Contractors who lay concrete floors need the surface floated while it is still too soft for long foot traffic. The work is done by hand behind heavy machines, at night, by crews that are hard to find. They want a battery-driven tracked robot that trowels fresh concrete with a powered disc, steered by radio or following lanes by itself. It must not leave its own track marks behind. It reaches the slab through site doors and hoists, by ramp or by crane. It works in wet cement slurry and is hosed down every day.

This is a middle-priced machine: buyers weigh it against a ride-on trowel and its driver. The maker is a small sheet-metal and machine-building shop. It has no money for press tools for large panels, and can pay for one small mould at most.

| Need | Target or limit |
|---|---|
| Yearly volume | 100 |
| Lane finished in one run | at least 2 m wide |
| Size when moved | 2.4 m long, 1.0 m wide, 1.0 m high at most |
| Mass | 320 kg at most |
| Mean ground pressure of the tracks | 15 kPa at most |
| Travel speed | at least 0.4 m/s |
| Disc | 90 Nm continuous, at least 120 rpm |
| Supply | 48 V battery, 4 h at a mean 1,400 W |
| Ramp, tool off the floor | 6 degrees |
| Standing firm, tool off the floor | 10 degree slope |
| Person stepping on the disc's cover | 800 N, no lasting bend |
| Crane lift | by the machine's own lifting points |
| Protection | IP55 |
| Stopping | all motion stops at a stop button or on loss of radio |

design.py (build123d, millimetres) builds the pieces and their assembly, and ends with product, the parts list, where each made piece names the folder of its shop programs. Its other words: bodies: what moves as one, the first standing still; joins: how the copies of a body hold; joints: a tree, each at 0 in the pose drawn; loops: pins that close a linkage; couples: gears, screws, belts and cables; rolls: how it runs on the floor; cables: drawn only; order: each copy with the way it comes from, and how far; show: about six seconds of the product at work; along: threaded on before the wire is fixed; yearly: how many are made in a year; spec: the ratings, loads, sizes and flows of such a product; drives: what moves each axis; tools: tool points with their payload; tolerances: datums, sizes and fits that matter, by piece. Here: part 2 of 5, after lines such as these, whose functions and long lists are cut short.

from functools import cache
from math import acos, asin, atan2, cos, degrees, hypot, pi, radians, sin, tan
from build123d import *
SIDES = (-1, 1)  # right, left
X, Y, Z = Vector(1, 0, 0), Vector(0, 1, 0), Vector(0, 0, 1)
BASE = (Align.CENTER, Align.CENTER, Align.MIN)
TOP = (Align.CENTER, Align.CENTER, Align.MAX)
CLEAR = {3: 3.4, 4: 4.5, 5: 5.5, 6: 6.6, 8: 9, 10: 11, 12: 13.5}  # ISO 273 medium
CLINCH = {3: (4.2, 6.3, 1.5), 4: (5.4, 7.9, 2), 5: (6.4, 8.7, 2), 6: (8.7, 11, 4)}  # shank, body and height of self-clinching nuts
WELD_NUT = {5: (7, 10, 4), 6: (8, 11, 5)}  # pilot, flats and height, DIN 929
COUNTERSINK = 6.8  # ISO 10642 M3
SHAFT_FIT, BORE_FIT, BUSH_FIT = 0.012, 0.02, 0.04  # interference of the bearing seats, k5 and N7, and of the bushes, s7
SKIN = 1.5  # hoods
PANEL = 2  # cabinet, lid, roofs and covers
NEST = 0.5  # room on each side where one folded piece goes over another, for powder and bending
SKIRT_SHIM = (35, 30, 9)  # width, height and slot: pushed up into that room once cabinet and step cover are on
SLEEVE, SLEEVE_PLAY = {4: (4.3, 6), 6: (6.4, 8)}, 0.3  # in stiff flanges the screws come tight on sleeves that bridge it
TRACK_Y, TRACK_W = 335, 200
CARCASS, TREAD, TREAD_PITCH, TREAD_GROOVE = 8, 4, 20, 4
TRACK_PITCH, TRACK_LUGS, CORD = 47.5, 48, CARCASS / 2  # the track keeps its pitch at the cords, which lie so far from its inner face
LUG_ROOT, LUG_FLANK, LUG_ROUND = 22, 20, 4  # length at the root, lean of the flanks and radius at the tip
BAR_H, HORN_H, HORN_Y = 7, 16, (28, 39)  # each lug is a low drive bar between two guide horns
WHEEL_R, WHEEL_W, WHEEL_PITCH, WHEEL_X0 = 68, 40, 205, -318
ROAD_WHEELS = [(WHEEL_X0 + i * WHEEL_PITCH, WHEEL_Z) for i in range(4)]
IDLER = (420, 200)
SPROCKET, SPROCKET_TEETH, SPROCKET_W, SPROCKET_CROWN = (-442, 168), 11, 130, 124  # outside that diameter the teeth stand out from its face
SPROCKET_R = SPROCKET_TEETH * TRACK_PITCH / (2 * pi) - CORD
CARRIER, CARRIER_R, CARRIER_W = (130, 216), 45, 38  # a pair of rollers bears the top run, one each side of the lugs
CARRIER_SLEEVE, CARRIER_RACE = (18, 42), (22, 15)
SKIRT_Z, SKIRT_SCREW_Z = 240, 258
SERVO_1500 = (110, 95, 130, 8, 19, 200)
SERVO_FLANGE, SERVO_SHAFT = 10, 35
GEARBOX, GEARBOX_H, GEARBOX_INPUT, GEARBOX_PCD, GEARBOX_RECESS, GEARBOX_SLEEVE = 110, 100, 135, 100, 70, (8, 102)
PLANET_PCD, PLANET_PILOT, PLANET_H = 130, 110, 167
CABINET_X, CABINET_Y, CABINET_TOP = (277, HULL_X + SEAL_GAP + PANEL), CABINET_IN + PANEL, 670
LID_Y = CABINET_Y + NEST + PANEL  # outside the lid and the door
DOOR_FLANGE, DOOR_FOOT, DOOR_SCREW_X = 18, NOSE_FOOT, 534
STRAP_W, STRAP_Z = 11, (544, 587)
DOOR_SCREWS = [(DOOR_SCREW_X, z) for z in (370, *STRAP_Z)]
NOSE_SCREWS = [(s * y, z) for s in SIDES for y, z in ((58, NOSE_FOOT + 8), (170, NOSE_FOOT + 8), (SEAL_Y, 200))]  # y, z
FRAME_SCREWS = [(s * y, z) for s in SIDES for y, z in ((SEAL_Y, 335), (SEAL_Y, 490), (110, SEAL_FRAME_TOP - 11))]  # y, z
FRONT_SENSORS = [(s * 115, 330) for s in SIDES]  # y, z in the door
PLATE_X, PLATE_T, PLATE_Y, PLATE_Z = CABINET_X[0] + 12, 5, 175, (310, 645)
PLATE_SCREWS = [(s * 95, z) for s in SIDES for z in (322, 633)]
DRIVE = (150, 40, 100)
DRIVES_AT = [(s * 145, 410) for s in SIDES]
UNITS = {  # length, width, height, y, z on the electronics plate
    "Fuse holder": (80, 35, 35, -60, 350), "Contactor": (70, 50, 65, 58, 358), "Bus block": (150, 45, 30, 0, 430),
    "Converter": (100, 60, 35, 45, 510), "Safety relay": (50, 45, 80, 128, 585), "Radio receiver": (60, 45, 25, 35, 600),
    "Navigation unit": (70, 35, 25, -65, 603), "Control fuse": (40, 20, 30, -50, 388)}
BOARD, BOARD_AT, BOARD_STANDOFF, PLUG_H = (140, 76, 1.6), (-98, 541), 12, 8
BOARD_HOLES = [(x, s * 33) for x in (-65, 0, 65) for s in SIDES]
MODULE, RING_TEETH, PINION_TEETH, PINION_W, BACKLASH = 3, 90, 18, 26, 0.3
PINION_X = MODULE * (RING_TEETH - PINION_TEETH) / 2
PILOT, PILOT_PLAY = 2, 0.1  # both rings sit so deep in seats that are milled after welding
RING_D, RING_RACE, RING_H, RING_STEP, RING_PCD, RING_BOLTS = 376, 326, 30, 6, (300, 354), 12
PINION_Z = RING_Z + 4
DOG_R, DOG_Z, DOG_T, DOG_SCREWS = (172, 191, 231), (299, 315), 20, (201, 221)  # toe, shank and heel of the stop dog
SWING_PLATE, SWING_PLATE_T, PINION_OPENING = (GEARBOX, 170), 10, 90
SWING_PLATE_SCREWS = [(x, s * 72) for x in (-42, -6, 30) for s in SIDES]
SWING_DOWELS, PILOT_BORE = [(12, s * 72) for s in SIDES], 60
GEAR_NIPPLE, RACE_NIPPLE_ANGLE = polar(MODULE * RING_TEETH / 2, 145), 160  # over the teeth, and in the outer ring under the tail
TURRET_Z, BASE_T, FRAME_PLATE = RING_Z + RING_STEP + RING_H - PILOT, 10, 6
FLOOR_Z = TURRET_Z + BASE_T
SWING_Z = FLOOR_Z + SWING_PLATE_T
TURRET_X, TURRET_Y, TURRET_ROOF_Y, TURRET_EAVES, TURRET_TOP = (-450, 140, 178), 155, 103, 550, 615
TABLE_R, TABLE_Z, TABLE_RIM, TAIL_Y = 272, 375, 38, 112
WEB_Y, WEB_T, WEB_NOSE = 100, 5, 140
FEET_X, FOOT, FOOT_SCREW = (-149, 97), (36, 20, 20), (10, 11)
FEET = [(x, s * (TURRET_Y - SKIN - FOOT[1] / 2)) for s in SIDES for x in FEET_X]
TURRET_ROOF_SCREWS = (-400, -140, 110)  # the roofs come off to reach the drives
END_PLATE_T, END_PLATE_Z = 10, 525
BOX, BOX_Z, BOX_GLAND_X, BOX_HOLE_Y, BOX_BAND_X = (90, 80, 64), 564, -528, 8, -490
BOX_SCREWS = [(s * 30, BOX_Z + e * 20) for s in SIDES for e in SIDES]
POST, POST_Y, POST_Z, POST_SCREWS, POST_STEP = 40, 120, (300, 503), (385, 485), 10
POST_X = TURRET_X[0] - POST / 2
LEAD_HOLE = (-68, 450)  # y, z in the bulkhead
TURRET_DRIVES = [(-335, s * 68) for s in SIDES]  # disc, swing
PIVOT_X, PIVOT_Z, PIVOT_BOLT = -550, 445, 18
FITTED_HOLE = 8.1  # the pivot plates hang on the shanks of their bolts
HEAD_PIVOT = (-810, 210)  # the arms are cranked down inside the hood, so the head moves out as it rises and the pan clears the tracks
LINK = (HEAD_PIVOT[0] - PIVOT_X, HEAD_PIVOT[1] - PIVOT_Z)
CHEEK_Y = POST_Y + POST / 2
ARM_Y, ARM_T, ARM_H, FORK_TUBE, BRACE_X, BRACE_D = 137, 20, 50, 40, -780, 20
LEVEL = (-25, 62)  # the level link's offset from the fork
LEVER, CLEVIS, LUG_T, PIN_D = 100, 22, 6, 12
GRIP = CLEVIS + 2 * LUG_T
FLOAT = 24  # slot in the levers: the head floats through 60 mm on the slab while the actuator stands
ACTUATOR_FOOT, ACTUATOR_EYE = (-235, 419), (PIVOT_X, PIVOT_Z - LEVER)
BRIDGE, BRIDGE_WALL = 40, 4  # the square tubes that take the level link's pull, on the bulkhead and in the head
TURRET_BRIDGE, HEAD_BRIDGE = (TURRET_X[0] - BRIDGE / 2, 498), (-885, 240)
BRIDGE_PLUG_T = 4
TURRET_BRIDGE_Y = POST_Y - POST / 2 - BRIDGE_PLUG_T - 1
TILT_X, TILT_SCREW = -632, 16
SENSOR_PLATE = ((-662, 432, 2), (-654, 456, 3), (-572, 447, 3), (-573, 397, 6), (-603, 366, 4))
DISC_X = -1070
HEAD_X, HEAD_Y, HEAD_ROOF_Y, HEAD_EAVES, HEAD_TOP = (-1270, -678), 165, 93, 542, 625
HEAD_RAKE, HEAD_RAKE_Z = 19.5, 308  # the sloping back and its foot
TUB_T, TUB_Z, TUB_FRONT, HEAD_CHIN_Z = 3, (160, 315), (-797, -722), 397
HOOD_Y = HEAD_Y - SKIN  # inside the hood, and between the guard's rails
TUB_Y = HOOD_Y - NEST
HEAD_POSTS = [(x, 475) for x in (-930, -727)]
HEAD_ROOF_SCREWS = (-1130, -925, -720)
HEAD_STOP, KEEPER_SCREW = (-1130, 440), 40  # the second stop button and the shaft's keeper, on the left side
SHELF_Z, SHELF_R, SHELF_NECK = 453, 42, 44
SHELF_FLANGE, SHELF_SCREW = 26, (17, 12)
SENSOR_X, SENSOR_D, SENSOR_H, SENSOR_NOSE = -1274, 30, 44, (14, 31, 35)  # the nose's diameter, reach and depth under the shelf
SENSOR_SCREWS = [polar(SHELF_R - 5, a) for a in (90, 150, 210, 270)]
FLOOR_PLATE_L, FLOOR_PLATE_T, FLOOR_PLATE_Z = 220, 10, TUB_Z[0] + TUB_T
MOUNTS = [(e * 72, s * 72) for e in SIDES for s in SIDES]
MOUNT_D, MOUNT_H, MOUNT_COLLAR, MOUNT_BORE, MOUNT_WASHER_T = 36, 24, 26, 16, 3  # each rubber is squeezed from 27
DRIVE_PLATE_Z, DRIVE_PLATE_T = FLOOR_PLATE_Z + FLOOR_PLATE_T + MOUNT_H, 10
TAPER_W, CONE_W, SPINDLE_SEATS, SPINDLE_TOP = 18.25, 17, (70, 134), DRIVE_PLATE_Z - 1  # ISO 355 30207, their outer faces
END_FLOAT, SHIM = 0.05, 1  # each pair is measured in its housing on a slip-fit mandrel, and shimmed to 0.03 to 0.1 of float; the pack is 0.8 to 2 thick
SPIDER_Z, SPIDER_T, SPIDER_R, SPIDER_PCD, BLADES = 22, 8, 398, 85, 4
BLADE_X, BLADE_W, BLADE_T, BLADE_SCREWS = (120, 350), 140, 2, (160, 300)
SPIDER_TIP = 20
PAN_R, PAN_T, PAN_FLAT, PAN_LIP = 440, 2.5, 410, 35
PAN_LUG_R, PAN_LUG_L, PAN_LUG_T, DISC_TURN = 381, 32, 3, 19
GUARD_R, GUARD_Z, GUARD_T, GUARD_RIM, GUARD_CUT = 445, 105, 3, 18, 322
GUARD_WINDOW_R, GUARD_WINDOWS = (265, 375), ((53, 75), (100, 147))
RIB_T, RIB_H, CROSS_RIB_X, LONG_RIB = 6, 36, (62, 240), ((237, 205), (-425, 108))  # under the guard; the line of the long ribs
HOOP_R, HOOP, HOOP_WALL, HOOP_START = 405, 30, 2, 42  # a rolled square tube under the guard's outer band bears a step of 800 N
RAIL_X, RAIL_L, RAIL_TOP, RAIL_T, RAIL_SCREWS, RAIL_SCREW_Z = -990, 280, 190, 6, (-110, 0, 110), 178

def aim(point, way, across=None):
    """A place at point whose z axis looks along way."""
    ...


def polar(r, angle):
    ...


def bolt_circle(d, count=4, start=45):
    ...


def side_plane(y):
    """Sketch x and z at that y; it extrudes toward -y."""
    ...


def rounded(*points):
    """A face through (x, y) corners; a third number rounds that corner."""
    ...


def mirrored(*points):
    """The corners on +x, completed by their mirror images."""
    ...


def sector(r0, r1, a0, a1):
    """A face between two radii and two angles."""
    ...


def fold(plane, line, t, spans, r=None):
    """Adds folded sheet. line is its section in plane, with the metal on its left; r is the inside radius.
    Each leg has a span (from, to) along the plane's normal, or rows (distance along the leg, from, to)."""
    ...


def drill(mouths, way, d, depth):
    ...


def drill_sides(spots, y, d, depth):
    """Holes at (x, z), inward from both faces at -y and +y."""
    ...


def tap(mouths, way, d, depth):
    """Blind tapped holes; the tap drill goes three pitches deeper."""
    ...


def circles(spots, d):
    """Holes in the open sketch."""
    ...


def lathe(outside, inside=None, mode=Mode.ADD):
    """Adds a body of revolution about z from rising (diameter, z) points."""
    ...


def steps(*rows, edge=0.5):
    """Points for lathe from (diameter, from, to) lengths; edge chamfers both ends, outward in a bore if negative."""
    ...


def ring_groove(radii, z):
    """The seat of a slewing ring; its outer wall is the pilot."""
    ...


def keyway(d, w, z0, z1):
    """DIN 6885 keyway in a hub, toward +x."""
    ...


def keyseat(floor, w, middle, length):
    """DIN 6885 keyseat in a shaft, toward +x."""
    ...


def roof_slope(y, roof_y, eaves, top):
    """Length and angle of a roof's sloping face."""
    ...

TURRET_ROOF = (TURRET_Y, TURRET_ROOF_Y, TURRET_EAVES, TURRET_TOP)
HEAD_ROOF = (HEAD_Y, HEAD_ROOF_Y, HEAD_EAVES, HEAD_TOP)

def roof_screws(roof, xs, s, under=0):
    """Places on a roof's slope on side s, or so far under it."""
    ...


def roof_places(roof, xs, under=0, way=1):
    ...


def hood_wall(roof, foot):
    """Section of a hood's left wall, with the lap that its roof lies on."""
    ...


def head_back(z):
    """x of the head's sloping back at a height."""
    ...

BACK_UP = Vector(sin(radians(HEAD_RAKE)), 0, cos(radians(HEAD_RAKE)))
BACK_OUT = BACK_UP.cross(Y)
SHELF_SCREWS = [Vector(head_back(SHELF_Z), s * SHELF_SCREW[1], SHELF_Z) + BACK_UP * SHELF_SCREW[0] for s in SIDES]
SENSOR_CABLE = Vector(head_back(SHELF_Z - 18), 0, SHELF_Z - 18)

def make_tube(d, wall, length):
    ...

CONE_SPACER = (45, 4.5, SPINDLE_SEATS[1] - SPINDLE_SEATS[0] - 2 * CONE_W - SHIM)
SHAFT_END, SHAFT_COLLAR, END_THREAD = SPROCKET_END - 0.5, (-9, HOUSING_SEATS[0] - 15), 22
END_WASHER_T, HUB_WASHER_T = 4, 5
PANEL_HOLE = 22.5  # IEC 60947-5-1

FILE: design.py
@cache
def make_cabinet_door():
    x, y, knee = CABINET_X[1], LID_Y, CABINET_TOP - 2 * PANEL
    with BuildPart() as door:
        fold(Plane.XY, [(x - DOOR_FLANGE, -y), (x, -y), (x, y), (x - DOOR_FLANGE, y)], PANEL, [(DOOR_FOOT, knee - 2), (DOOR_FOOT, knee), (DOOR_FOOT, knee - 2)])
        fold(Plane.XZ, [(x, knee - 10), (x, CABINET_TOP), (x - DOOR_FLANGE, CABINET_TOP)], PANEL, [(2 * PANEL - y, y - 2 * PANEL)] * 2)
        drill_sides(DOOR_SCREWS, y, SLEEVE[4][1] + SLEEVE_PLAY, PANEL)
        drill([(x, *at) for at in NOSE_SCREWS + FRAME_SCREWS], -X, CLEAR[4], PANEL)
        drill([(x, *at) for at in FRONT_SENSORS], -X, 30.5, PANEL)  # M30 sensors
    return door.part


@cache
def make_door_strap():  # a washer for the door's two upper screws
    pitch = STRAP_Z[1] - STRAP_Z[0]
    with BuildPart() as strap:
        with BuildSketch():
            SlotCenterToCenter(pitch, STRAP_W, rotation=90)
            circles([(0, e * pitch / 2) for e in SIDES], CLEAR[4])
        extrude(amount=SKIN)
    return strap.part


def ears(length):
    """Where the two screws of a panel-mounted unit lie along it."""
    return [e * (length / 2 + 7) for e in SIDES]


UNIT_SCREWS = [(y, z + d) for y, z in DRIVES_AT for d in ears(DRIVE[0])] + [(y + d, z) for length, _, _, y, z in UNITS.values() for d in ears(length)]
BOARD_SCREWS = [(BOARD_AT[0] + y, BOARD_AT[1] + z) for y, z in BOARD_HOLES]


@cache
def make_electronics_plate():
    with BuildPart() as plate:
        with BuildSketch(Plane.YZ.offset(PLATE_X)):
            with Locations((0, sum(PLATE_Z) / 2)):
                RectangleRounded(2 * PLATE_Y, PLATE_Z[1] - PLATE_Z[0], 8)
            circles(PLATE_SCREWS, CLEAR[5])
            circles(UNIT_SCREWS, 4)
            circles(BOARD_SCREWS, 4.2)
        extrude(amount=PLATE_T)
    return plate.part


@cache
def make_controller_board():
    with BuildPart() as board:
        with BuildSketch():
            Rectangle(*BOARD[:2])
            circles(BOARD_HOLES, 3.2)
        extrude(amount=BOARD[2])
    return board.part


# Turret

BASE_SEAT_R = (RING_RACE / 2 - 2, (RING_D + PILOT_PLAY) / 2)


def turret_base_blank():
    with BuildPart() as blank:
        with BuildSketch(Plane.XY.offset(TURRET_Z)):
            Circle(RING_D / 2 + 7)
            Rectangle(-TURRET_X[0], 2 * TAIL_Y, align=(Align.MAX, Align.CENTER))
            with Locations(*[(FEET_X[0] + 25, s * (FEET[-1][1] - 24)) for s in SIDES]):
                RectangleRounded(80, 80, 15)
            with Locations((TURRET_X[0], 0)):
                SlotOverall(270, 56, mode=Mode.SUBTRACT)  # the actuator dips through
            with Locations((PINION_X, 0)):
                RectangleRounded(PINION_OPENING, PINION_OPENING, 8, mode=Mode.SUBTRACT)
            circles(bolt_circle(RING_PCD[1], RING_BOLTS, 15), CLEAR[8])
            circles([(PINION_X + x, y) for x, y in SWING_PLATE_SCREWS] + [GEAR_NIPPLE], 6)
            circles([(PINION_X + x, y) for x, y in SWING_DOWELS], 8)
            circles([(-r, 0) for r in DOG_SCREWS], CLEAR[10])
            circles([(x + d, y) for x, y in TURRET_DRIVES for d in ears(DRIVE[0])], 4)
        extrude(amount=BASE_T)
    return blank.part


@cache
def make_turret_base():
    with BuildPart() as base:
        add(turret_base_blank())
        ring_groove(BASE_SEAT_R, TURRET_Z)
    return base.part


@cache
def make_swing_plate():  # its two dowels, in holes reamed together with the turret base, and the pilot ring hold the pinion's centre distance
    with BuildPart() as plate:
        with BuildSketch():
            RectangleRounded(*SWING_PLATE, 10)
            circles([(0, 0)], PILOT_BORE)
            circles(bolt_circle(GEARBOX_PCD), CLEAR[8])
            circles(SWING_PLATE_SCREWS, CLEAR[6])
            circles(SWING_DOWELS, 8)
        extrude(amount=SWING_PLATE_T)
    return plate.part


PILOT_OUT, PILOT_IN = steps((PILOT_BORE - 0.04, -9, 0), (GEARBOX_RECESS - 0.04, 0, 4.9)), steps((44, -9, 4.9), edge=-0.5)


@cache
def make_pilot_ring():
    with BuildPart() as ring:
        lathe(PILOT_OUT, PILOT_IN)
    return ring.part


@cache
def make_turret_web():
    x0 = TURRET_X[0] + FRAME_PLATE
    with BuildPart() as web:
        with BuildSketch(side_plane(0)):
            add(rounded((x0, FLOOR_Z), (WEB_NOSE, FLOOR_Z), (WEB_NOSE, FLOOR_Z + 20, 8), (-190, 480, 60), (x0, END_PLATE_Z)))
            add(rounded((x0 + 40, FLOOR_Z + 30, 12), (-215, FLOOR_Z + 30, 12), (-215, 452, 12), (x0 + 40, 486, 12)), mode=Mode.SUBTRACT)
        extrude(amount=WEB_T / 2, both=True)
    return web.part


@cache
def make_bulkhead():
    y = TURRET_Y - 3
    with BuildPart() as bulkhead:
        with BuildSketch(Plane.YZ.offset(TURRET_X[0])):
            add(rounded(*mirrored((28, FLOOR_Z + 48, 12), (28, FLOOR_Z), (CHEEK_Y, FLOOR_Z), (y, TABLE_Z + 1), (y, TURRET_EAVES - 5), (y - 42, 597))))
            circles([(s * POST_Y, z) for s in SIDES for z in POST_SCREWS], CLEAR[8])
            circles(BOX_SCREWS, CLEAR[5])
            circles([(BOX_HOLE_Y, BOX_Z)], 26)
            circles([LEAD_HOLE], 16)
        extrude(amount=FRAME_PLATE)
    return bulkhead.part


def square_tube(half):
    with BuildPart() as tube:
        with BuildSketch(side_plane(0)):
            RectangleRounded(BRIDGE, BRIDGE, 1.5 * BRIDGE_WALL)
            RectangleRounded(BRIDGE - 2 * BRIDGE_WALL, BRIDGE - 2 * BRIDGE_WALL, BRIDGE_WALL / 2, mode=Mode.SUBTRACT)
        extrude(amount=half, both=True)
    return tube.part


@cache
def make_turret_bridge():
    return square_tube(TURRET_BRIDGE_Y)


@cache
def make_bridge_plug():
    shank = BRIDGE - 2 * BRIDGE_WALL + 0.3
    with BuildPart() as plug:
        with BuildSketch():
            RectangleRounded(BRIDGE, BRIDGE, 1.5 * BRIDGE_WALL)
        extrude(amount=BRIDGE_PLUG_T)
        with BuildSketch():
            RectangleRounded(shank, shank, BRIDGE_WALL / 2)
            RectangleRounded(shank - 4, shank - 4, 1, mode=Mode.SUBTRACT)
        extrude(amount=-12)
    return plug.part


@cache
def make_level_lug():
    x, z = TURRET_BRIDGE[0] - BRIDGE / 2 - PIVOT_X - LEVEL[0], TURRET_BRIDGE[1] - PIVOT_Z - LEVEL[1]
    with BuildPart() as lug:
        with BuildSketch(side_plane(0)):
            add(rounded((x, z - BRIDGE / 2), (x, z + BRIDGE / 2), (-15, 16, 14), (-15, -14, 14)))
            circles([(0, 0)], PIN_D)
        extrude(amount=LUG_T / 2, both=True)
    return lug.part


@cache
def make_actuator_lug():
    drop = FLOOR_Z - ACTUATOR_FOOT[1]
    with BuildPart() as lug:
        with BuildSketch(side_plane(0)):
            add(rounded((-20, drop), (50, drop), (50, drop + 10), (14, 16, 12), (-16, 16, 14)))
            circles([(0, 0)], PIN_D)
        extrude(amount=LUG_T / 2, both=True)
    return lug.part


STUD_D, TABLE_POST_H, HOOD_POST_H = 16, TABLE_Z - PANEL - FLOOR_Z, HOOD_Y - CHEEK_Y - FRAME_PLATE


@cache
def make_table_post():  # tapped M6
    return make_tube(STUD_D, (STUD_D - 6) / 2, TABLE_POST_H)


@cache
def make_stop_dog():  # its toe passes 3 over the switches
    (toe, shank, heel), (sole, instep) = DOG_R, DOG_Z
    with BuildPart() as dog:
        with BuildSketch(side_plane(0)):
            add(rounded((shank, TURRET_Z), (heel, TURRET_Z), (heel, sole, 3), (toe, sole, 2), (toe, instep, 2), (shank, instep, 3)))
        extrude(amount=DOG_T / 2, both=True)
        tap([(r, 0, TURRET_Z) for r in DOG_SCREWS], -Z, 10, 20)
    return dog.part


def tooth_half_angle(r, teeth, thinner):
    """Half the angle that a 20 degree involute tooth takes at radius r."""
    involute = lambda a: tan(a) - a
    base = MODULE * teeth / 2 * cos(radians(20))
    return degrees((pi / 2 - thinner / MODULE) / teeth + involute(radians(20)) - involute(acos(min(base / r, 1))))


def gear_outline(teeth, radii, thinner):
    """Teeth whose flanks pass through the radii, one tooth on +x."""
    edges = []
    for k in range(teeth):
        angle = 360 * k / teeth
        up, down = ([Vector(*polar(r, angle + e * tooth_half_angle(r, teeth, thinner))) for r in radii] for e in SIDES)
        following = Vector(*polar(radii[0], angle + 360 / teeth - tooth_half_angle(radii[0], teeth, thinner)))
        edges += [Edge.make_spline(up), Edge.make_line(up[-1], down[-1]), Edge.make_spline(down[::-1]), Edge.make_line(down[0], following)]
    return Face(Wire(edges))


PINION_R, PINION_NECK = MODULE * PINION_TEETH / 2, SWING_Z + GEARBOX_SLEEVE[0] - PINION_Z
PINION_END = SWING_Z + GEARBOX_SLEEVE[1] - PINION_Z - 0.5
PINION_KEY = (PINION_NECK + 40, 50)
PINION_OUT = [(2 * (PINION_R + MODULE), 0), (2 * (PINION_R + MODULE), PINION_W), (34, PINION_W), (34, PINION_NECK), (24.96, PINION_NECK), (24.96, PINION_END - 1), (22.96, PINION_END)]


@cache
def make_pinion():
    with BuildPart() as pinion:
        extrude(gear_outline(PINION_TEETH, [PINION_R + MODULE * k for k in (-1.25, -0.9, -0.54, -0.3, 0, 0.5, 1)], BACKLASH), PINION_W)
        lathe(PINION_OUT[2:])
        tap([(0, 0, PINION_END)], -Z, 10, END_THREAD)
        keyseat(8.5, 8, *PINION_KEY)
    return pinion.part


TABLE_OPEN = degrees(asin((TAIL_Y + 2) / (TABLE_R - PANEL)))


@cache
def make_turntable():
    with BuildPart() as table:
        with BuildSketch(Plane.XY.offset(TABLE_Z - PANEL)):
            Circle(TABLE_R)
            opening = [(-300, TAIL_Y + 2), (150, TAIL_Y + 2, 5), (168, 90, 5)]
            add(rounded(*opening, *[(p[0], -p[1], *p[2:]) for p in opening[::-1]]), mode=Mode.SUBTRACT)
            circles(FEET, CLEAR[6])
        extrude(amount=PANEL)
    return table.part


@cache
def make_turntable_rim():
    with BuildPart() as rim:
        extrude(sector(TABLE_R - PANEL, TABLE_R, TABLE_OPEN - 180, 180 - TABLE_OPEN), TABLE_RIM - PANEL, dir=Z)
    return rim.part


@cache
def make_hood_foot():
    with BuildPart() as foot:
        Box(*FOOT, align=BASE)
        drill([(0, 0, 0)], Z, CLEAR[6], FOOT[2])
        tap([(e * FOOT_SCREW[0], FOOT[1] / 2, FOOT_SCREW[1]) for e in SIDES], -Y, 4, 10)
    return foot.part


@cache
def make_turret_left_side():
    with BuildPart() as side:
        fold(Plane.YZ, hood_wall(TURRET_ROOF, TABLE_Z + 1), SKIN, [TURRET_X[:2], (TURRET_X[0] + 10, TURRET_X[1] - 5)])
        drill([(x + e * FOOT_SCREW[0], TURRET_Y, TABLE_Z + FOOT_SCREW[1]) for x in FEET_X for e in SIDES], -Y, CLEAR[4], SKIN)
        mouths, out = roof_screws(TURRET_ROOF, TURRET_ROOF_SCREWS, 1, PANEL)
        drill(mouths, -out, CLINCH[3][0], SKIN)
    return side.part


@cache
def make_turret_right_side():
    with BuildPart() as side:
        add(mirror(make_turret_left_side(), Plane.XZ, mode=Mode.PRIVATE))
    return side.part


@cache
def make_turret_nose():
    y, (_, x1, x2), z0 = TURRET_Y - SKIN, TURRET_X, TABLE_Z + 1
    width = hypot(x2 - x1 - 1, y - TURRET_ROOF_Y)
    low, high, lap = TURRET_EAVES - 2.5, TURRET_TOP - 4, (z0, TURRET_EAVES - 10)
    with BuildPart() as nose:
        fold(Plane.XY, [(x1 - 20, -y), (x1 + 1, -y), (x2, -TURRET_ROOF_Y), (x2, TURRET_ROOF_Y), (x1 + 1, y), (x1 - 20, y)], SKIN,
             [lap, [(0, z0, low), (width, z0, high)], (z0, TURRET_TOP - 3), [(0, z0, high), (width, z0, low)], lap])
    return nose.part


@cache
def make_turret_roof():
    (x0, x1, x2), run = TURRET_X, roof_slope(*TURRET_ROOF)[0]
    with BuildPart() as roof:
        fold(Plane.YZ, mirrored((TURRET_Y, TURRET_EAVES), (TURRET_ROOF_Y, TURRET_TOP)), PANEL, [[(0, x0, x1), (run, x0, x2)], (x0, x2), [(0, x0, x2), (run, x0, x1)]])
        drill([(0, 0, TURRET_TOP)], -Z, 40.5, PANEL)  # M40 gland
        with Locations(*roof_places(TURRET_ROOF, TURRET_ROOF_SCREWS)):
            CounterSinkHole(CLEAR[3] / 2, COUNTERSINK / 2, 2 * PANEL, 90)
    return roof.part


@cache
def make_end_plate():
    with BuildPart() as plate:
        with BuildSketch(Plane.YZ.offset(TURRET_X[0] - END_PLATE_T)):
            add(rounded(*mirrored((TURRET_Y, END_PLATE_Z, 2), (TURRET_Y, TURRET_EAVES, 3), (TURRET_ROOF_Y, TURRET_TOP, 3))))
            circles(BOX_SCREWS, CLEAR[5])
            circles([(BOX_HOLE_Y, BOX_Z)], 26)
        extrude(amount=END_PLATE_T)
    return plate.part


# Lift

@cache
def make_post():
    with BuildPart() as post:
        Box(POST, POST, POST_Z[1] - POST_Z[0], align=BASE)
        with Locations((POST / 2, 0, 0)):
            Box(2 * POST_STEP, POST, TURRET_Z - POST_Z[0], align=BASE, mode=Mode.SUBTRACT)
        drill([(0, -POST / 2, PIVOT_Z + e * PIVOT_BOLT - POST_Z[0]) for e in SIDES], Y, FITTED_HOLE, POST)
        tap([(POST / 2, 0, z - POST_Z[0]) for z in POST_SCREWS], -X, 8, 22)
    return post.part


@cache
def make_pivot_plate():
    x = POST_X - PIVOT_X
    with BuildPart() as plate:
        with BuildSketch(side_plane(0)):
            add(rounded((x + 18, -31, 4), (x + 18, 31, 4), (-31, 31, 31), (-31, -31, 31)))
            circles([(0, 0)], 20)
            circles([(x, e * PIVOT_BOLT) for e in SIDES], FITTED_HOLE)
        extrude(amount=FRAME_PLATE / 2, both=True)
    return plate.part


@cache
def make_lift_arm():
    knee, half = (BRACE_X - PIVOT_X, 0), ARM_H / 2
    lean = atan2(knee[0] - LINK[0], -LINK[1])
    corner, side = half * tan((pi / 2 - lean) / 2), Vector(cos(lean), -sin(lean)) * half
    with BuildPart() as arm:
        with BuildSketch(side_plane(0)):
            add(rounded((0, half), (knee[0] - corner, half, half), (LINK[0] - side.X, LINK[1] - side.Y), (LINK[0] + side.X, LINK[1] + side.Y), (knee[0] + corner, -half, 30), (0, -half)))
            with Locations((0, 0), LINK):
                Circle(FORK_TUBE / 2 + 12)
            circles([(0, 0), LINK], FORK_TUBE + 0.3)
            circles([knee], BRACE_D + 0.3)
            circles([(TILT_X - PIVOT_X + e * TILT_SCREW, 0) for e in SIDES], 5)
        extrude(amount=ARM_T / 2, both=True)
    return arm.part


@cache
def make_sensor_plate():
    with BuildPart() as plate:
        with BuildSketch(side_plane(0)):
            add(rounded(*SENSOR_PLATE))
            circles([(TILT_X + e * TILT_SCREW, PIVOT_Z) for e in SIDES], CLEAR[5])
        extrude(amount=PANEL)
    return plate.part


FORK_WALL, BUSH_SEAT = 8, 22


@cache
def make_fork_tube():
    with BuildPart() as tube:
        add(make_tube(FORK_TUBE, FORK_WALL, 2 * ARM_Y))
        drill([(0, 0, 0)], Z, 25, BUSH_SEAT)
        drill([(0, 0, 2 * ARM_Y)], -Z, 25, BUSH_SEAT)
    return tube.part


@cache
def make_fork_brace():
    with BuildPart() as brace:
        Cylinder(BRACE_D / 2, 2 * ARM_Y, align=BASE)
    return brace.part


@cache
def make_lift_lever():
    with BuildPart() as lever:
        with BuildSketch(side_plane(0)):
            add(rounded((31, 31, 30), (-33, 31, 30), (-17, -LEVER - 18, 17), (FLOAT + 18, -LEVER - 18, 16)))
            circles([(0, 0)], FORK_TUBE + 0.3)
            with Locations((FLOAT / 2, -LEVER)):
                SlotCenterToCenter(FLOAT, PIN_D + 0.3, mode=Mode.SUBTRACT)
        extrude(amount=LUG_T / 2, both=True)
    return lever.part


@cache
def make_level_link():
    with BuildPart() as link:
        with BuildSketch(side_plane(0)):
            SlotCenterPoint(Vector(LINK) / 2, LINK, 26)
            circles([(0, 0), LINK], 16)
        extrude(amount=ARM_T / 2, both=True)
    return link.part


SHAFT_HALF = CHEEK_Y + FRAME_PLATE
PIVOT_OUT = steps((19.95, -SHAFT_HALF, SHAFT_HALF), edge=1)


@cache
def make_pivot_shaft():
    with BuildPart() as shaft:
        lathe(PIVOT_OUT)
        for e in SIDES:
            tap([(0, 0, e * SHAFT_HALF)], Z * -e, 10, END_THREAD)
    return shaft.part


HEAD_SHAFT_OUT = steps((19.95, -SHAFT_HALF, TUB_Y), edge=1)


@cache
def make_head_shaft():  # it goes in through the tub's left wall
    with BuildPart() as shaft:
        lathe(HEAD_SHAFT_OUT)
        tap([(0, 0, TUB_Y)], -Z, 10, END_THREAD)
    return shaft.part


@cache
def make_shaft_keeper():
    with BuildPart() as keeper:
        with BuildSketch():
            add(rounded(*mirrored((18, -17, 14), (9, KEEPER_SCREW + 9, 8))))
            circles([(0, 0)], CLEAR[10])
            circles([(0, KEEPER_SCREW)], CLEAR[6])
        extrude(amount=END_WASHER_T)
    return keeper.part


PIN_OUT = steps((PIN_D - 0.05, -GRIP - 5.5, 0))[:2] + [(PIN_D - 0.05, 0), (18, 0), (18, 4)]
PIN_GROOVE = (9, -GRIP - 1.95, -GRIP - 0.8)  # DIN 6799 size 9


@cache
def make_link_pin():
    with BuildPart() as pin:
        lathe(PIN_OUT)
        with BuildSketch(Plane.XZ):
            with Locations((PIN_GROOVE[0] / 2, PIN_GROOVE[1])):
                Rectangle(5, PIN_GROOVE[2] - PIN_GROOVE[1], align=(Align.MIN, Align.MIN))
        revolve(axis=Axis.Z, mode=Mode.SUBTRACT)
    return pin.part


# Head

@cache
def make_head_tub():
    (z0, z1), x0, inside = TUB_Z, HEAD_X[0], TUB_Y - 2 * TUB_T
    height = z1 - z0
    wall = [(0, x0 + 9, TUB_FRONT[0]), (2 * TUB_T, x0 + 9, TUB_FRONT[0]), (18, x0, TUB_FRONT[0] + 6), (height, x0, TUB_FRONT[1])]
    with BuildPart() as tub:
        fold(Plane.YZ, mirrored((-TUB_Y, z1), (-TUB_Y, z0)), TUB_T, [[(height - s, a, b) for s, a, b in wall[::-1]], (x0 + 2 * TUB_T, TUB_FRONT[0]), wall])
        fold(Plane.XZ, [(x0, z1), (x0, z0), (x0 + 20, z0)], TUB_T, [(-inside, inside)] * 2)
        with BuildSketch(Plane((DISC_X, 0, z0))):
            RectangleRounded(FLOOR_PLATE_L - 24, FLOOR_PLATE_L - 24, 26)
        extrude(amount=TUB_T, mode=Mode.SUBTRACT)
        drill_sides([(RAIL_X + x, RAIL_SCREW_Z) for x in RAIL_SCREWS], TUB_Y, CLINCH[6][0], TUB_T)
        drill([(HEAD_PIVOT[0], TUB_Y, HEAD_PIVOT[1])], -Y, 21, TUB_T)
        drill([(HEAD_PIVOT[0], TUB_Y, HEAD_PIVOT[1] + KEEPER_SCREW)], -Y, CLINCH[6][0], TUB_T)
    return tub.part


@cache
def make_floor_plate():
    with BuildPart() as plate:
        with BuildSketch():
            Rectangle(FLOOR_PLATE_L, 2 * CHEEK_Y)
            circles([(0, 0)], 158)
            circles(MOUNTS, MOUNT_COLLAR)
        extrude(amount=FLOOR_PLATE_T)
    return plate.part

@cache
def make_head_cheek():
    z0, toe, ((rear, z), (nose, _)) = FLOOR_PLATE_Z, DISC_X - FLOOR_PLATE_L / 2, HEAD_POSTS
    with BuildPart() as cheek:
        with BuildSketch(side_plane(0)):
            add(rounded((toe, z0), (TUB_FRONT[0] - 2, z0), (HEAD_PIVOT[0] + 32, HEAD_PIVOT[1] - 6, 30), (nose + 18, z + 15, 12), (rear - 15, z + 15, 14),
                        (rear - 15, 262, 40), (toe, z0 + 26, 6)))
            add(rounded((rear + 14, 282, 12), (-788, 282, 12), (nose - 18, z - 14, 12), (rear + 14, z - 14, 12)), mode=Mode.SUBTRACT)
            circles([HEAD_PIVOT], 20)
            circles([(HEAD_PIVOT[0] + LEVEL[0], HEAD_PIVOT[1] + LEVEL[1])], 34)  # drill and reamer reach the lugs through it
        extrude(amount=FRAME_PLATE / 2, both=True)
    return cheek.part


@cache
def make_head_bridge():
    with BuildPart() as bridge:
        add(square_tube(CHEEK_Y))
        drill([(0, 0, -BRIDGE / 2)], Z, CLEAR[6], BRIDGE_WALL)  # vent
    return bridge.part


@cache
def make_head_lug():
    x, z = HEAD_BRIDGE[0] + BRIDGE / 2 - HEAD_PIVOT[0] - LEVEL[0], HEAD_BRIDGE[1] + BRIDGE / 2 - HEAD_PIVOT[1] - LEVEL[1]
    with BuildPart() as lug:
        with BuildSketch(side_plane(0)):  # it lies on the bridge's front and top
            add(rounded((x, z - BRIDGE + 6), (17, -12, 14), (17, 17, 16), (-12, 17, 14), (x - BRIDGE + 6, z), (x, z)))
            circles([(0, 0)], PIN_D)
        extrude(amount=LUG_T / 2, both=True)
    return lug.part


@cache
def make_hood_post():  # tapped M6
    return make_tube(STUD_D, (STUD_D - 6) / 2, HOOD_POST_H)


def head_side():
    foot, x1 = HEAD_RAKE_Z, HEAD_X[1]
    wall = [(0, head_back(foot), TUB_FRONT[1] - 3), (HEAD_CHIN_Z - foot, head_back(HEAD_CHIN_Z), x1), (HEAD_EAVES - foot, head_back(HEAD_EAVES), x1)]
    with BuildPart() as side:
        fold(Plane.YZ, hood_wall(HEAD_ROOF, foot), SKIN, [wall, (head_back(HEAD_EAVES) + 25, x1)])
        drill([(x, HEAD_Y, z) for x, z in HEAD_POSTS], -Y, CLEAR[6], SKIN)
        mouths, out = roof_screws(HEAD_ROOF, HEAD_ROOF_SCREWS, 1, PANEL)
        drill(mouths, -out, CLINCH[3][0], SKIN)
    return side.part


@cache
def make_head_left_side():
    with BuildPart() as side:
        add(head_side())
        drill([(HEAD_STOP[0], HEAD_Y, HEAD_STOP[1])], -Y, PANEL_HOLE, SKIN)
    return side.part


@cache
def make_head_right_side():
    with BuildPart() as side:
        add(mirror(head_side(), Plane.XZ, mode=Mode.PRIVATE))
    return side.part


@cache
def make_head_back():
    up = lambda z: (z - HEAD_RAKE_Z) / BACK_UP.Z
    low, eaves, top, inset = up(TUB_Z[1] + 2), up(HEAD_EAVES - 3.5), up(HEAD_TOP - 3.5), HOOD_Y - HEAD_ROOF_Y
    face = [(0, low, eaves), (inset + 1, low, top), (2 * HOOD_Y - inset - 1, low, top), (2 * HOOD_Y, low, eaves)]
    with BuildPart() as back:
        fold(Plane((HEAD_X[0], 0, HEAD_RAKE_Z), -BACK_OUT, BACK_UP), [(20, HOOD_Y), (0, HOOD_Y), (0, -HOOD_Y), (20, -HOOD_Y)], SKIN,
             [(low + 10, eaves - 8), face, (low + 10, eaves - 8)])
        drill(SHELF_SCREWS, -BACK_OUT, CLINCH[4][0], SKIN)
        drill([SENSOR_CABLE], -BACK_OUT, 10, SKIN)
    return back.part


@cache
def make_head_roof():
    x0, x1, x2, run = head_back(HEAD_EAVES), head_back(HEAD_TOP), HEAD_X[1], roof_slope(*HEAD_ROOF)[0]
    with BuildPart() as roof:
        fold(Plane.YZ, mirrored((HEAD_Y, HEAD_EAVES), (HEAD_ROOF_Y, HEAD_TOP)), PANEL, [[(0, x0, x2), (run, x1, x2)], (x1, x2), [(0, x1, x2), (run, x0, x2)]])
        with Locations(*roof_places(HEAD_ROOF, HEAD_ROOF_SCREWS)):
            CounterSinkHole(CLEAR[3] / 2, COUNTERSINK / 2, 2 * PANEL, 90)
    return roof.part


@cache
def make_sensor_shelf():
    x, neck = head_back(SHELF_Z), (-SHELF_NECK / 2, SHELF_NECK / 2)
    with BuildPart() as shelf:
        fold(Plane.XZ, [(SENSOR_X, SHELF_Z), (x, SHELF_Z), (x + SHELF_FLANGE * BACK_UP.X, SHELF_Z + SHELF_FLANGE * BACK_UP.Z)], PANEL, [neck, neck])
        with Locations((SENSOR_X, 0, SHELF_Z)):
            Cylinder(SHELF_R, PANEL, align=BASE)
        drill([(SENSOR_X + x, y, SHELF_Z) for x, y in SENSOR_SCREWS], Z, CLEAR[3], PANEL)
        drill(SHELF_SCREWS, BACK_OUT, CLEAR[4], PANEL)
    return shelf.part


@cache
def make_drive_plate():
    with BuildPart() as plate:
        with BuildSketch():
            RectangleRounded(2 * MOUNTS[-1][0] + MOUNT_D + 4, 2 * MOUNTS[-1][1] + MOUNT_D + 4, MOUNT_D / 2)
            circles([(0, 0)], PLANET_PILOT)
            circles(bolt_circle(PLANET_PCD) + MOUNTS, CLEAR[8])
        extrude(amount=DRIVE_PLATE_T)
    return plate.part


SPINDLE_FLANGE, SPINDLE_FOOT = DRIVE_PLATE_Z - 12, SPINDLE_SEATS[0] - 10
SPINDLE_CUPS = (SPINDLE_SEATS[0] + TAPER_W, SPINDLE_SEATS[1] - TAPER_W - END_FLOAT)
SPINDLE_HOUSING_OUT = steps((88, SPINDLE_FOOT, SPINDLE_FLANGE), (148, SPINDLE_FLANGE, DRIVE_PLATE_Z), (PLANET_PILOT - 0.1, DRIVE_PLATE_Z, DRIVE_PLATE_Z + 4), edge=1)
SPINDLE_HOUSING_IN = steps((72 - 2 * BORE_FIT, SPINDLE_FOOT, SPINDLE_CUPS[0]), (63, *SPINDLE_CUPS), (72 - 2 * BORE_FIT, SPINDLE_CUPS[1], DRIVE_PLATE_Z + 4), edge=-1)  # 30207 seats


@cache
def make_spindle_housing():
    with BuildPart() as housing:
        lathe(SPINDLE_HOUSING_OUT, SPINDLE_HOUSING_IN)
        drill([(x, y, SPINDLE_FLANGE) for x, y in bolt_circle(PLANET_PCD)], Z, CLEAR[8], DRIVE_PLATE_Z - SPINDLE_FLANGE)
    return housing.part


SPINDLE_OUT = steps((34.96, SPIDER_Z + 0.5, SPINDLE_SEATS[0]), (35 + SHAFT_FIT, *SPINDLE_SEATS), (48, SPINDLE_SEATS[1], SPINDLE_TOP), edge=1)
SPINDLE_BORE, SPINDLE_KEYWAY, HUB_KEY, HUB_THREAD = 46, 39, (42, 32), 28
SPINDLE_RELIEF = SPINDLE_TOP - SPINDLE_KEYWAY


@cache
def make_spindle():
    with BuildPart() as spindle:
        lathe(SPINDLE_OUT)
        drill([(0, 0, SPINDLE_TOP)], -Z, 25, SPINDLE_BORE)
        keyway(25, 8, SPINDLE_TOP - SPINDLE_KEYWAY, SPINDLE_TOP)
        drill([(24, 0, SPINDLE_RELIEF)], -X, 10, 24)  # the slotting tool runs out here
        keyseat(12.5, 10, *HUB_KEY)
        tap([(0, 0, SPINDLE_OUT[0][1])], Z, 12, HUB_THREAD)
    return spindle.part


HUB_FLANGE = (SPIDER_Z + SPIDER_T, SPIDER_Z + SPIDER_T + 12)
HUB_OUT = steps((60, SPIDER_Z, HUB_FLANGE[0]), (108, *HUB_FLANGE), (50, HUB_FLANGE[1], SPINDLE_SEATS[0]), edge=1)
HUB_IN = steps((35, SPIDER_Z, SPINDLE_SEATS[0]), edge=-0.5)


@cache
def make_rotor_hub():
    with BuildPart() as hub:
        lathe(HUB_OUT, HUB_IN)
        keyway(35, 10, SPIDER_Z, SPINDLE_SEATS[0])
        drill([(x, y, HUB_FLANGE[0]) for x, y in bolt_circle(SPIDER_PCD)], Z, CLEAR[8], HUB_FLANGE[1] - HUB_FLANGE[0])
    return hub.part


@cache
def make_cone_spacer():
    return make_tube(*CONE_SPACER)


@cache
def make_hub_washer():
    return make_tube(50, (50 - CLEAR[12]) / 2, HUB_WASHER_T)


@cache
def make_spider():
    tip = SPIDER_TIP / 2
    with BuildPart() as spider:
        with BuildSketch():
            Circle(58)
            with PolarLocations(0, BLADES):
                add(rounded((0, -26), (BLADE_X[1], -tip), (SPIDER_R, -tip, 4), (SPIDER_R, tip, 4), (BLADE_X[1], tip), (0, 26)))
            circles([(0, 0)], 60.3)
            circles(bolt_circle(SPIDER_PCD) + [polar(r, 360 * k / BLADES) for r in (*BLADE_SCREWS, PAN_LUG_R) for k in range(BLADES)], 8)
        extrude(amount=SPIDER_T)
    return spider.part


@cache
def make_blade():
    z = SPIDER_Z - BLADE_T
    with BuildPart() as blade:
        fold(Plane.YZ, [(-BLADE_W, PAN_T), (-56, PAN_T), (-26, z), (16, z)], BLADE_T, [BLADE_X] * 3, 4 * BLADE_T)
        drill([(x, 0, z) for x in BLADE_SCREWS], Z, CLEAR[8], BLADE_T)
    return blade.part


PAN_BEND = 30


@cache
def make_pan():
    lip = radians(PAN_LIP)
    rise, flat = (PAN_R - PAN_FLAT) * tan(lip), PAN_FLAT - PAN_T * tan(lip / 2)
    with BuildPart() as pan:
        with BuildSketch(Plane.XZ):
            add(rounded((0, 0), (PAN_FLAT, 0, PAN_BEND + PAN_T), (PAN_R, rise), (PAN_R - PAN_T * sin(lip), rise + PAN_T * cos(lip)), (flat, PAN_T, PAN_BEND), (0, PAN_T)))
        revolve(axis=Axis.Z)
    return pan.part


@cache
def make_pan_lug():  # a Z-clip: the cross turns in under it, and a bolt in two of the four locks it
    web, top = SPIDER_TIP / 2, SPIDER_Z + SPIDER_T + PAN_LUG_T
    with BuildPart() as lug:
        fold(Plane.YZ, [(-web - 2, top), (web + 2 * PAN_LUG_T, top), (web + 2 * PAN_LUG_T, PAN_T + PAN_LUG_T), (web + 30, PAN_T + PAN_LUG_T)][::-1], PAN_LUG_T,
             [(-PAN_LUG_L / 2, PAN_LUG_L / 2)] * 3)
        drill([(0, 0, top)], -Z, CLEAR[8], PAN_LUG_T)
    return lug.part


GUARD_OPEN, GUARD_WAIST = degrees(acos(GUARD_CUT / GUARD_R)), HOOD_Y - 6


@cache
def make_guard():
    inner, waist, neck = GUARD_WINDOW_R[1], GUARD_WAIST, 100
    with BuildPart() as guard:
        with BuildSketch(Plane.XY.offset(GUARD_Z - GUARD_T)):
            with BuildSketch(mode=Mode.PRIVATE) as slot:
                Circle(inner)
                Rectangle(2 * GUARD_R, 2 * neck, mode=Mode.INTERSECT)
            Circle(GUARD_R)
            add(slot.sketch, mode=Mode.SUBTRACT)
            with Locations((GUARD_CUT, 0)):
                Rectangle(GUARD_R, 2 * GUARD_R, align=(Align.MIN, Align.CENTER), mode=Mode.SUBTRACT)
            add(rounded((-120, -waist, 30), (GUARD_R, -waist), (GUARD_R, waist), (-120, waist, 30)), mode=Mode.SUBTRACT)
            for a0, a1 in GUARD_WINDOWS:
                add([sector(*GUARD_WINDOW_R, a0, a1), sector(*GUARD_WINDOW_R, -a1, -a0)], mode=Mode.SUBTRACT)
        extrude(amount=GUARD_T)
    return guard.part


@cache
def make_guard_rim():
    with BuildPart() as rim:
        extrude(sector(GUARD_R - GUARD_T, GUARD_R, GUARD_OPEN - 180, 180 - GUARD_OPEN), GUARD_RIM - GUARD_T, dir=Z)
    return rim.part


LIP_Y = (GUARD_WAIST, round((GUARD_R - GUARD_T) * sin(acos(GUARD_CUT / (GUARD_R - GUARD_T))), 1))


@cache
def make_guard_lip():  # the rim runs on along the guard's square front edges
    with BuildPart() as lip:
        Box(GUARD_T, LIP_Y[1] - LIP_Y[0], GUARD_RIM - GUARD_T, align=TOP)
    return lip.part


@cache
def make_guard_hoop():  # its open ends vent it
    with BuildPart() as hoop:
        with BuildSketch(Plane.XZ):
            with Locations((HOOP_R, -HOOP / 2)):
                RectangleRounded(HOOP, HOOP, 1.5 * HOOP_WALL)
                RectangleRounded(HOOP - 2 * HOOP_WALL, HOOP - 2 * HOOP_WALL, HOOP_WALL / 2, mode=Mode.SUBTRACT)
        revolve(axis=Axis.Z, revolution_arc=360 - 2 * HOOP_START)
    return hoop.part


LONG_RIB_WAY = (Vector(*LONG_RIB[1]) - Vector(*LONG_RIB[0])).normalized()
RIB_CROSSING = (CROSS_RIB_X[0] - LONG_RIB[0][0]) / LONG_RIB_WAY.X  # along the long rib
RIB_SLOT = RIB_T + 1


def to_hoop(start, way):
    """How far a rib runs from start until its outer corner meets the hoop."""
    beside, r = abs(start.cross(way).Z) + RIB_T / 2, HOOP_R - HOOP / 2
    return round(r * cos(asin(beside / r)) - start.dot(way) - 0.1, 1)


def guard_rib(start, end, slots, slot_z):
    """A rib along x under z = 0. It is slotted half through where it crosses another, and welded there in all four corners."""
    with BuildPart() as rib:
        with BuildSketch(side_plane(0)):
            add(rounded((start, 0), (end, 0), (end, -RIB_H, RIB_H - HOOP), (start, -RIB_H, RIB_H - HOOP)))
            if slots:
                with Locations(*[(x, slot_z) for x in slots]):
                    Rectangle(RIB_SLOT, RIB_H + 0.4, mode=Mode.SUBTRACT)
        extrude(amount=RIB_T / 2, both=True)
    return rib.part


def cross_rib(x, slots=()):
    half = to_hoop(X * x, Y)
    return guard_rib(-half, half, slots, -RIB_H)


@cache
def make_middle_rib():
    return cross_rib(CROSS_RIB_X[0], [s * (LONG_RIB[0][1] + RIB_CROSSING * LONG_RIB_WAY.Y) for s in SIDES])


@cache
def make_front_rib():
    return cross_rib(CROSS_RIB_X[1])


@cache
def make_long_rib():
    return guard_rib(0.5, to_hoop(Vector(*LONG_RIB[0]), LONG_RIB_WAY), [RIB_CROSSING], 0)


@cache
def make_guard_rail():
    bar, half = 16, RAIL_L / 2
    with BuildPart() as rail:
        with BuildSketch(side_plane(0)):
            add(rounded(*mirrored((bar / 2, GUARD_Z), (bar / 2, RAIL_TOP - 24, 3), (half - bar, RAIL_TOP - 24, 3), (half - bar, GUARD_Z), (half, GUARD_Z), (half, RAIL_TOP, 4))))
            circles([(x, RAIL_SCREW_Z) for x in RAIL_SCREWS], CLEAR[6])
        extrude(amount=RAIL_T / 2, both=True)
    return rail.part


# Bought parts

HEX_FLATS = {4: 7, 5: 8, 6: 10, 8: 13, 10: 16, 12: 18}


def hexagon(flats):
    return rounded(*[polar(flats / 2 / cos(pi / 6), 60 * k) for k in range(6)])


@cache
def make_cap_screw(d, length):  # ISO 4762
    with BuildPart() as screw:
        lathe(steps((d, -length, 0), ({3: 5.5, 4: 7, 5: 8.5, 6: 10, 8: 13, 10: 16}[d], 0, d), edge=d / 15))
        extrude(Pos(0, 0, d) * hexagon({3: 2.5, 4: 3, 5: 4, 6: 5, 8: 6, 10: 8}[d]), -0.55 * d, mode=Mode.SUBTRACT)
    return screw.part


@cache
def make_button_screw(d, length):  # ISO 7380
    head, high = {4: 7.6, 5: 9.5, 6: 10.5, 8: 14}[d], 0.55 * d
    with BuildPart() as screw:
        lathe([(d - 1, -length), (d, -length + 0.5), (d, 0), (head, 0), (head, 0.15 * high), (0.85 * head, 0.55 * high), (0.5 * head, high)])
        extrude(Pos(0, 0, high) * hexagon({4: 2.5, 5: 3, 6: 4, 8: 5}[d]), -0.6 * high, mode=Mode.SUBTRACT)
    return screw.part


@cache
def make_sunk_screw(d, length):  # ISO 10642
    with BuildPart() as screw:
        lathe([(d - 0.6, -length), (d, 0.3 - length), (d, -0.62 * d), (2.24 * d, 0)])
        extrude(hexagon(2), -1.2, mode=Mode.SUBTRACT)
    return screw.part


@cache
def make_hex_bolt(d, length):  # ISO 4017
    with BuildPart() as bolt:
        lathe([(d - 1.2, -length), (d, -length + 0.6), (d, 0)])
        extrude(hexagon(HEX_FLATS[d]), {8: 5.3, 10: 6.4, 12: 7.5}[d])
    return bolt.part


@cache
def make_nut(d, flats, high, collar=0):
    with BuildPart() as nut:
        extrude(hexagon(flats), high)
        if collar:
            Cylinder(0.46 * flats, high + collar, align=BASE)
        drill([(0, 0, 0)], Z, d, high + collar)
    return nut.part


@cache
def make_clinch_nut(d):
    shank, body, high = CLINCH[d]
    with BuildPart() as nut:
        lathe(steps((shank, -0.9, 0), (body, 0, high), edge=0), steps((d, -0.9, high), edge=0))
    return nut.part


@cache
def make_weld_nut(d):
    pilot, flats, high = WELD_NUT[d]
    with BuildPart() as nut:
        extrude(hexagon(flats), high)
        Cylinder(pilot / 2 - 0.03, 0.7, align=TOP)
        drill([(0, 0, high)], -Z, d, high + 1)
    return nut.part


@cache
def make_blind_standoff():
    with BuildPart() as standoff:
        Cylinder(7.1 / 2, PLATE_X - CABINET_X[0], align=BASE)
        drill([(0, 0, PLATE_X - CABINET_X[0])], -Z, 5, 9)
    return standoff.part


@cache
def make_ring(bore, outside, width):
    return make_tube(outside, (outside - bore) / 2, width)


@cache
def make_skirt_shim():
    width, height, slot = SKIRT_SHIM
    with BuildPart() as shim:
        with BuildSketch():
            with Locations((SKIRT_Z + height / 2 - SKIRT_SCREW_Z, 0)):
                RectangleRounded(height, width, 3)
            SlotArc(Edge.make_line((0, 0), (height, 0)), slot, mode=Mode.SUBTRACT)
        extrude(amount=NEST)
    return shim.part


@cache
def make_e_clip():  # DIN 6799 size 9
    with BuildPart() as clip:
        with BuildSketch():
            Circle(9.25)
            Circle(4.5, mode=Mode.SUBTRACT)
            add(rounded((0, -3.8), (4, -3.8), (10, -5.5), (10, 5.5), (4, 3.8), (0, 3.8)), mode=Mode.SUBTRACT)
        extrude(amount=1.1)
    return clip.part


@cache
def make_key(w, h, length):  # DIN 6885 A
    with BuildPart() as key:
        with BuildSketch(Plane((0, 0, 0), Z, X)):
            SlotOverall(length, w)
        extrude(amount=h)
    return key.part


@cache
def make_carrier_roller():  # its bearings' outer rings turn with it
    half, bore = CARRIER_W / 2, CARRIER_SLEEVE[0] / 2 + PLAY
    face = [(bore, half), (18, half), (19, 6), (CARRIER_R - 8, 6), (CARRIER_R - 7, half), (CARRIER_R, half, 2)]
    with BuildPart() as roller:
        with BuildSketch(Plane.XZ):
            add(rounded(*face, *[(p[0], -p[1], *p[2:]) for p in face[::-1]]))
        revolve(axis=Axis.Z)
        lathe(steps((CARRIER_RACE[0] + 2 * PLAY, -CARRIER_RACE[1] - PLAY, CARRIER_RACE[1] + PLAY), edge=0), mode=Mode.SUBTRACT)
    return roller.part


@cache
def make_carrier_sleeve():  # with the bearings' inner rings
    (d, length), (race, half) = CARRIER_SLEEVE, CARRIER_RACE
    with BuildPart() as sleeve:
        lathe(steps((d, -length / 2, -half), (race, -half, half), (d, half, length / 2)), steps((10.1, -length / 2, length / 2), edge=-0.5))
    return sleeve.part


@cache
def make_taper_cup():
    with BuildPart() as cup:
        lathe(steps((72, 0, 15), edge=0), [(59, 0), (66.5, 15)])
    return cup.part


@cache
def make_taper_cone():
    with BuildPart() as cone:
        lathe([(59.6, TAPER_W - CONE_W), (66.45, 15), (54, TAPER_W)], [(35, TAPER_W - CONE_W), (35, TAPER_W)])
    return cone.part


BUSH_FLANGE = 2.5


@cache
def make_flanged_bush():
    with BuildPart() as bush:
        lathe(steps((25 + BUSH_FIT, BUSH_FLANGE - 20, 0), (30, 0, BUSH_FLANGE), edge=0.3), steps((20, BUSH_FLANGE - 20, BUSH_FLANGE), edge=-0.3))
    return bush.part


def track_line(distance, out):
    """A point so far along the track's cords from the rear of the sprocket, and so far outside its inner face."""
    distance, out = distance % TRACK_LENGTH, out - CORD
    for centre, r, angle, arc, straight in TRACK_RUNS:
        turn = angle + min(distance, arc) / r
        if distance <= arc + straight + 1e-9:
            run = max(distance - arc, 0)
            return centre[0] + (r + out) * cos(turn) - run * sin(turn), centre[1] + (r + out) * sin(turn) + run * cos(turn)
        distance -= arc + straight


def track_runs():
    """Each wheel that the track wraps: centre, radius at the cords, angle where the wrap begins, wrapped length, and the straight after it."""
    sprocket = (SPROCKET, SPROCKET_R + CORD)
    wheels = [sprocket, *[(axle, WHEEL_R + CORD) for axle in (ROAD_WHEELS[0], ROAD_WHEELS[-1], IDLER)], sprocket]
    runs, angle = [], pi
    for (a, r), (b, q) in zip(wheels, wheels[1:]):
        span = hypot(b[0] - a[0], b[1] - a[1])
        wrap = (atan2(b[1] - a[1], b[0] - a[0]) - acos((r - q) / span) - angle) % (2 * pi)
        runs.append((a, r, angle, r * wrap, span * sin(acos((r - q) / span))))
        angle += wrap
    return runs + [(*sprocket, angle, sprocket[1] * (3 * pi - angle), 0)]


TRACK_RUNS = track_runs()
TRACK_LENGTH = sum(run[3] + run[4] for run in TRACK_RUNS)  # 48 x 47.5


def track_lugs(height):
    """The sections of all lugs, so high; they are rooted in the carcass."""
    root, tip = LUG_ROOT / 2, LUG_ROOT / 2 - height * tan(radians(LUG_FLANK))
    corners = mirrored((root, CORD), (root, 0), (tip, -height, LUG_ROUND))
    return Sketch([rounded(*[(*track_line(k * TRACK_LENGTH / TRACK_LUGS + along, out), *r) for along, out, *r in corners]) for k in range(TRACK_LUGS)])


@cache
def make_track():
    ribs, at, inner = round(TRACK_LENGTH / TREAD_PITCH), 0, []
    for _, _, _, arc, straight in TRACK_RUNS:
        inner.append(Edge.make_three_point_arc(*[track_line(at + arc * k, 0) for k in (0, 0.5, 1)]))
        if straight:
            inner.append(Edge.make_line(track_line(at + arc, 0), track_line(at + arc + straight, 0)))
        at += arc + straight
    groove = ((-TREAD_GROOVE / 2, CARCASS + TREAD), (0, CARCASS), (TREAD_GROOVE / 2, CARCASS + TREAD))
    with BuildPart() as track:
        with BuildSketch(side_plane(0)):
            Polygon(*[track_line(k * TRACK_LENGTH / ribs + s, out) for k in range(ribs) for s, out in groove], align=None)
            add(Face(Wire(inner)), mode=Mode.SUBTRACT)
        extrude(amount=TRACK_W / 2, both=True)
        extrude(side_plane(0) * track_lugs(BAR_H), HORN_Y[0], both=True)
        for s in SIDES:
            extrude(side_plane(s * sum(HORN_Y) / 2) * track_lugs(HORN_H), (HORN_Y[1] - HORN_Y[0]) / 2, both=True)
    return track.part


def servo_socket(servo):
    """The mouth of a servo's hybrid socket for power, brake and encoder."""
    return Vector(servo[0] / 2 + 14, 0, servo[5] - 25)


PLAY = 0.1  # round the turning parts inside a bought unit


def stepped(play, *rows):
    """A turning part from (diameter, from, to) lengths, or with play the room that it turns in."""
    with BuildPart() as part:
        for d, a, b in rows:
            with Locations((0, 0, a - play)):
                Cylinder(d / 2 + play, b - a + 2 * play, align=BASE)
    return part.part


def make_servo_rotor(servo, play=0):
    return stepped(play, (servo[4], -SERVO_SHAFT, servo[5] - 34), (servo[0] / 2, 25, servo[5] - 75))


@cache
def make_servo_case(servo):
    frame, pilot, pcd, bolt, _, length = servo
    with BuildPart() as case:
        with BuildSketch():
            RectangleRounded(frame, frame, 4)
            circles(bolt_circle(pcd), CLEAR[bolt])
        extrude(amount=SERVO_FLANGE)
        with BuildSketch(Plane.XY.offset(SERVO_FLANGE)):
            Rectangle(frame, frame)
            with Locations(*bolt_circle(pcd + 2 * bolt)):
                RectangleRounded(3.8 * bolt, 3.8 * bolt, bolt, mode=Mode.SUBTRACT)
        extrude(amount=length - SERVO_FLANGE)
        Cylinder(pilot / 2, 3, align=TOP)
        with Locations(aim(servo_socket(servo), X)):
            Cylinder(12, 14, align=TOP)
        add(make_servo_rotor(servo, PLAY), mode=Mode.SUBTRACT)
    return case.part


@cache
def make_servo_shaft(servo):
    with BuildPart() as shaft:
        add(make_servo_rotor(servo))
        with Locations((servo[4] / 2, 0, -SERVO_SHAFT + 2)):
            Box(4, 5, 25, align=BASE)  # its key
    return shaft.part


def motor_seat(at, servo):
    """Recess and tapped holes for a servo in a gearbox's input flange."""
    way = -Plane(at).z_dir
    drill([at.position], way, servo[1], 4)
    drill([(at * Pos(x, y)).position for x, y in bolt_circle(servo[2])], way, servo[3], 14)


GEARBOX_MOTOR = aim((GEARBOX_INPUT, 0, GEARBOX_H / 2), X, Y)
PLANET_MOTOR = Location((0, 0, PLANET_H))
INPUT_L, PLANET_INPUT_L = GEARBOX_INPUT - 21, 80
CROWN_WHEEL = ((40, *GEARBOX_SLEEVE), (76, 22, GEARBOX_H / 2 - 15 - PLAY))
PLANET_CARRIER = ((25, -52, -6), (30, -6, PLANET_H - PLANET_INPUT_L - PLAY), (80, 55, 75))


def input_shaft(length):
    return (30, -length, -5), (44, -66, -52)


@cache
def make_angle_gearbox(servo):
    with BuildPart() as case:
        with BuildSketch():
            RectangleRounded(GEARBOX, GEARBOX, 12)
        extrude(amount=GEARBOX_H)
        with Locations(GEARBOX_MOTOR):
            Cylinder(servo[0] / 2 + 2, GEARBOX_INPUT - GEARBOX / 2, align=TOP)
            Box(servo[0] + 6, servo[0] + 6, 18, align=TOP)
        motor_seat(GEARBOX_MOTOR, servo)
        drill([GEARBOX_MOTOR.position], -X, 30 + 2 * PLAY, GEARBOX_INPUT)
        add([GEARBOX_MOTOR * stepped(PLAY, *input_shaft(INPUT_L)), stepped(PLAY, *CROWN_WHEEL)], mode=Mode.SUBTRACT)
        drill([(0, 0, 0)], Z, 40 + 2 * PLAY, GEARBOX_H)
        drill([(0, 0, 0)], Z, GEARBOX_RECESS, 5)
        drill([(x, y, 0) for x, y in bolt_circle(GEARBOX_PCD)], Z, 8, 18)
    return case.part


@cache
def make_gearbox_sleeve():
    with BuildPart() as sleeve:
        add(stepped(0, *CROWN_WHEEL))
        drill([(0, 0, 0)], Z, 25, GEARBOX_SLEEVE[1])
        keyway(25, 8, *GEARBOX_SLEEVE)
    return sleeve.part


@cache
def make_gearbox_input(servo, length):
    with BuildPart() as hub:
        add(stepped(0, *input_shaft(length)))
        drill([(0, 0, 0)], -Z, servo[4], SERVO_SHAFT + 1)
        with Locations((servo[4] / 2, 0, -SERVO_SHAFT)):
            Box(4.4, 5, SERVO_SHAFT, align=BASE, mode=Mode.SUBTRACT)
    return hub.part


@cache
def make_planetary_case():
    with BuildPart() as case:
        with BuildSketch():
            RectangleRounded(120, 120, 10)
        extrude(amount=18)
        lathe(steps((PLANET_PILOT, -4, 0), (115, 0, PLANET_H - 27), edge=0))
        with BuildSketch(Plane(PLANET_MOTOR)):
            RectangleRounded(116, 116, 6)
        extrude(amount=-27)
        motor_seat(PLANET_MOTOR, SERVO_1500)
        drill([(0, 0, -4)], Z, 30 + 2 * PLAY, PLANET_H + 4)
        add([PLANET_MOTOR * stepped(PLAY, *input_shaft(PLANET_INPUT_L)), stepped(PLAY, *PLANET_CARRIER)], mode=Mode.SUBTRACT)
        drill([(x, y, 0) for x, y in bolt_circle(PLANET_PCD)], Z, 8, 18)
    return case.part


@cache
def make_planetary_output():
    with BuildPart() as shaft:
        add(stepped(0, *PLANET_CARRIER))
        with Locations((8.5, 0, -31)):
            add(make_key(8, 7, 32))
    return shaft.part


RING_COUNTERBORE = 8.5
RACE_NIPPLE_OUT = Vector(*polar(1, RACE_NIPPLE_ANGLE))
RACE_NIPPLE = RACE_NIPPLE_OUT * (RING_D / 2) + Z * (RING_H / 2)
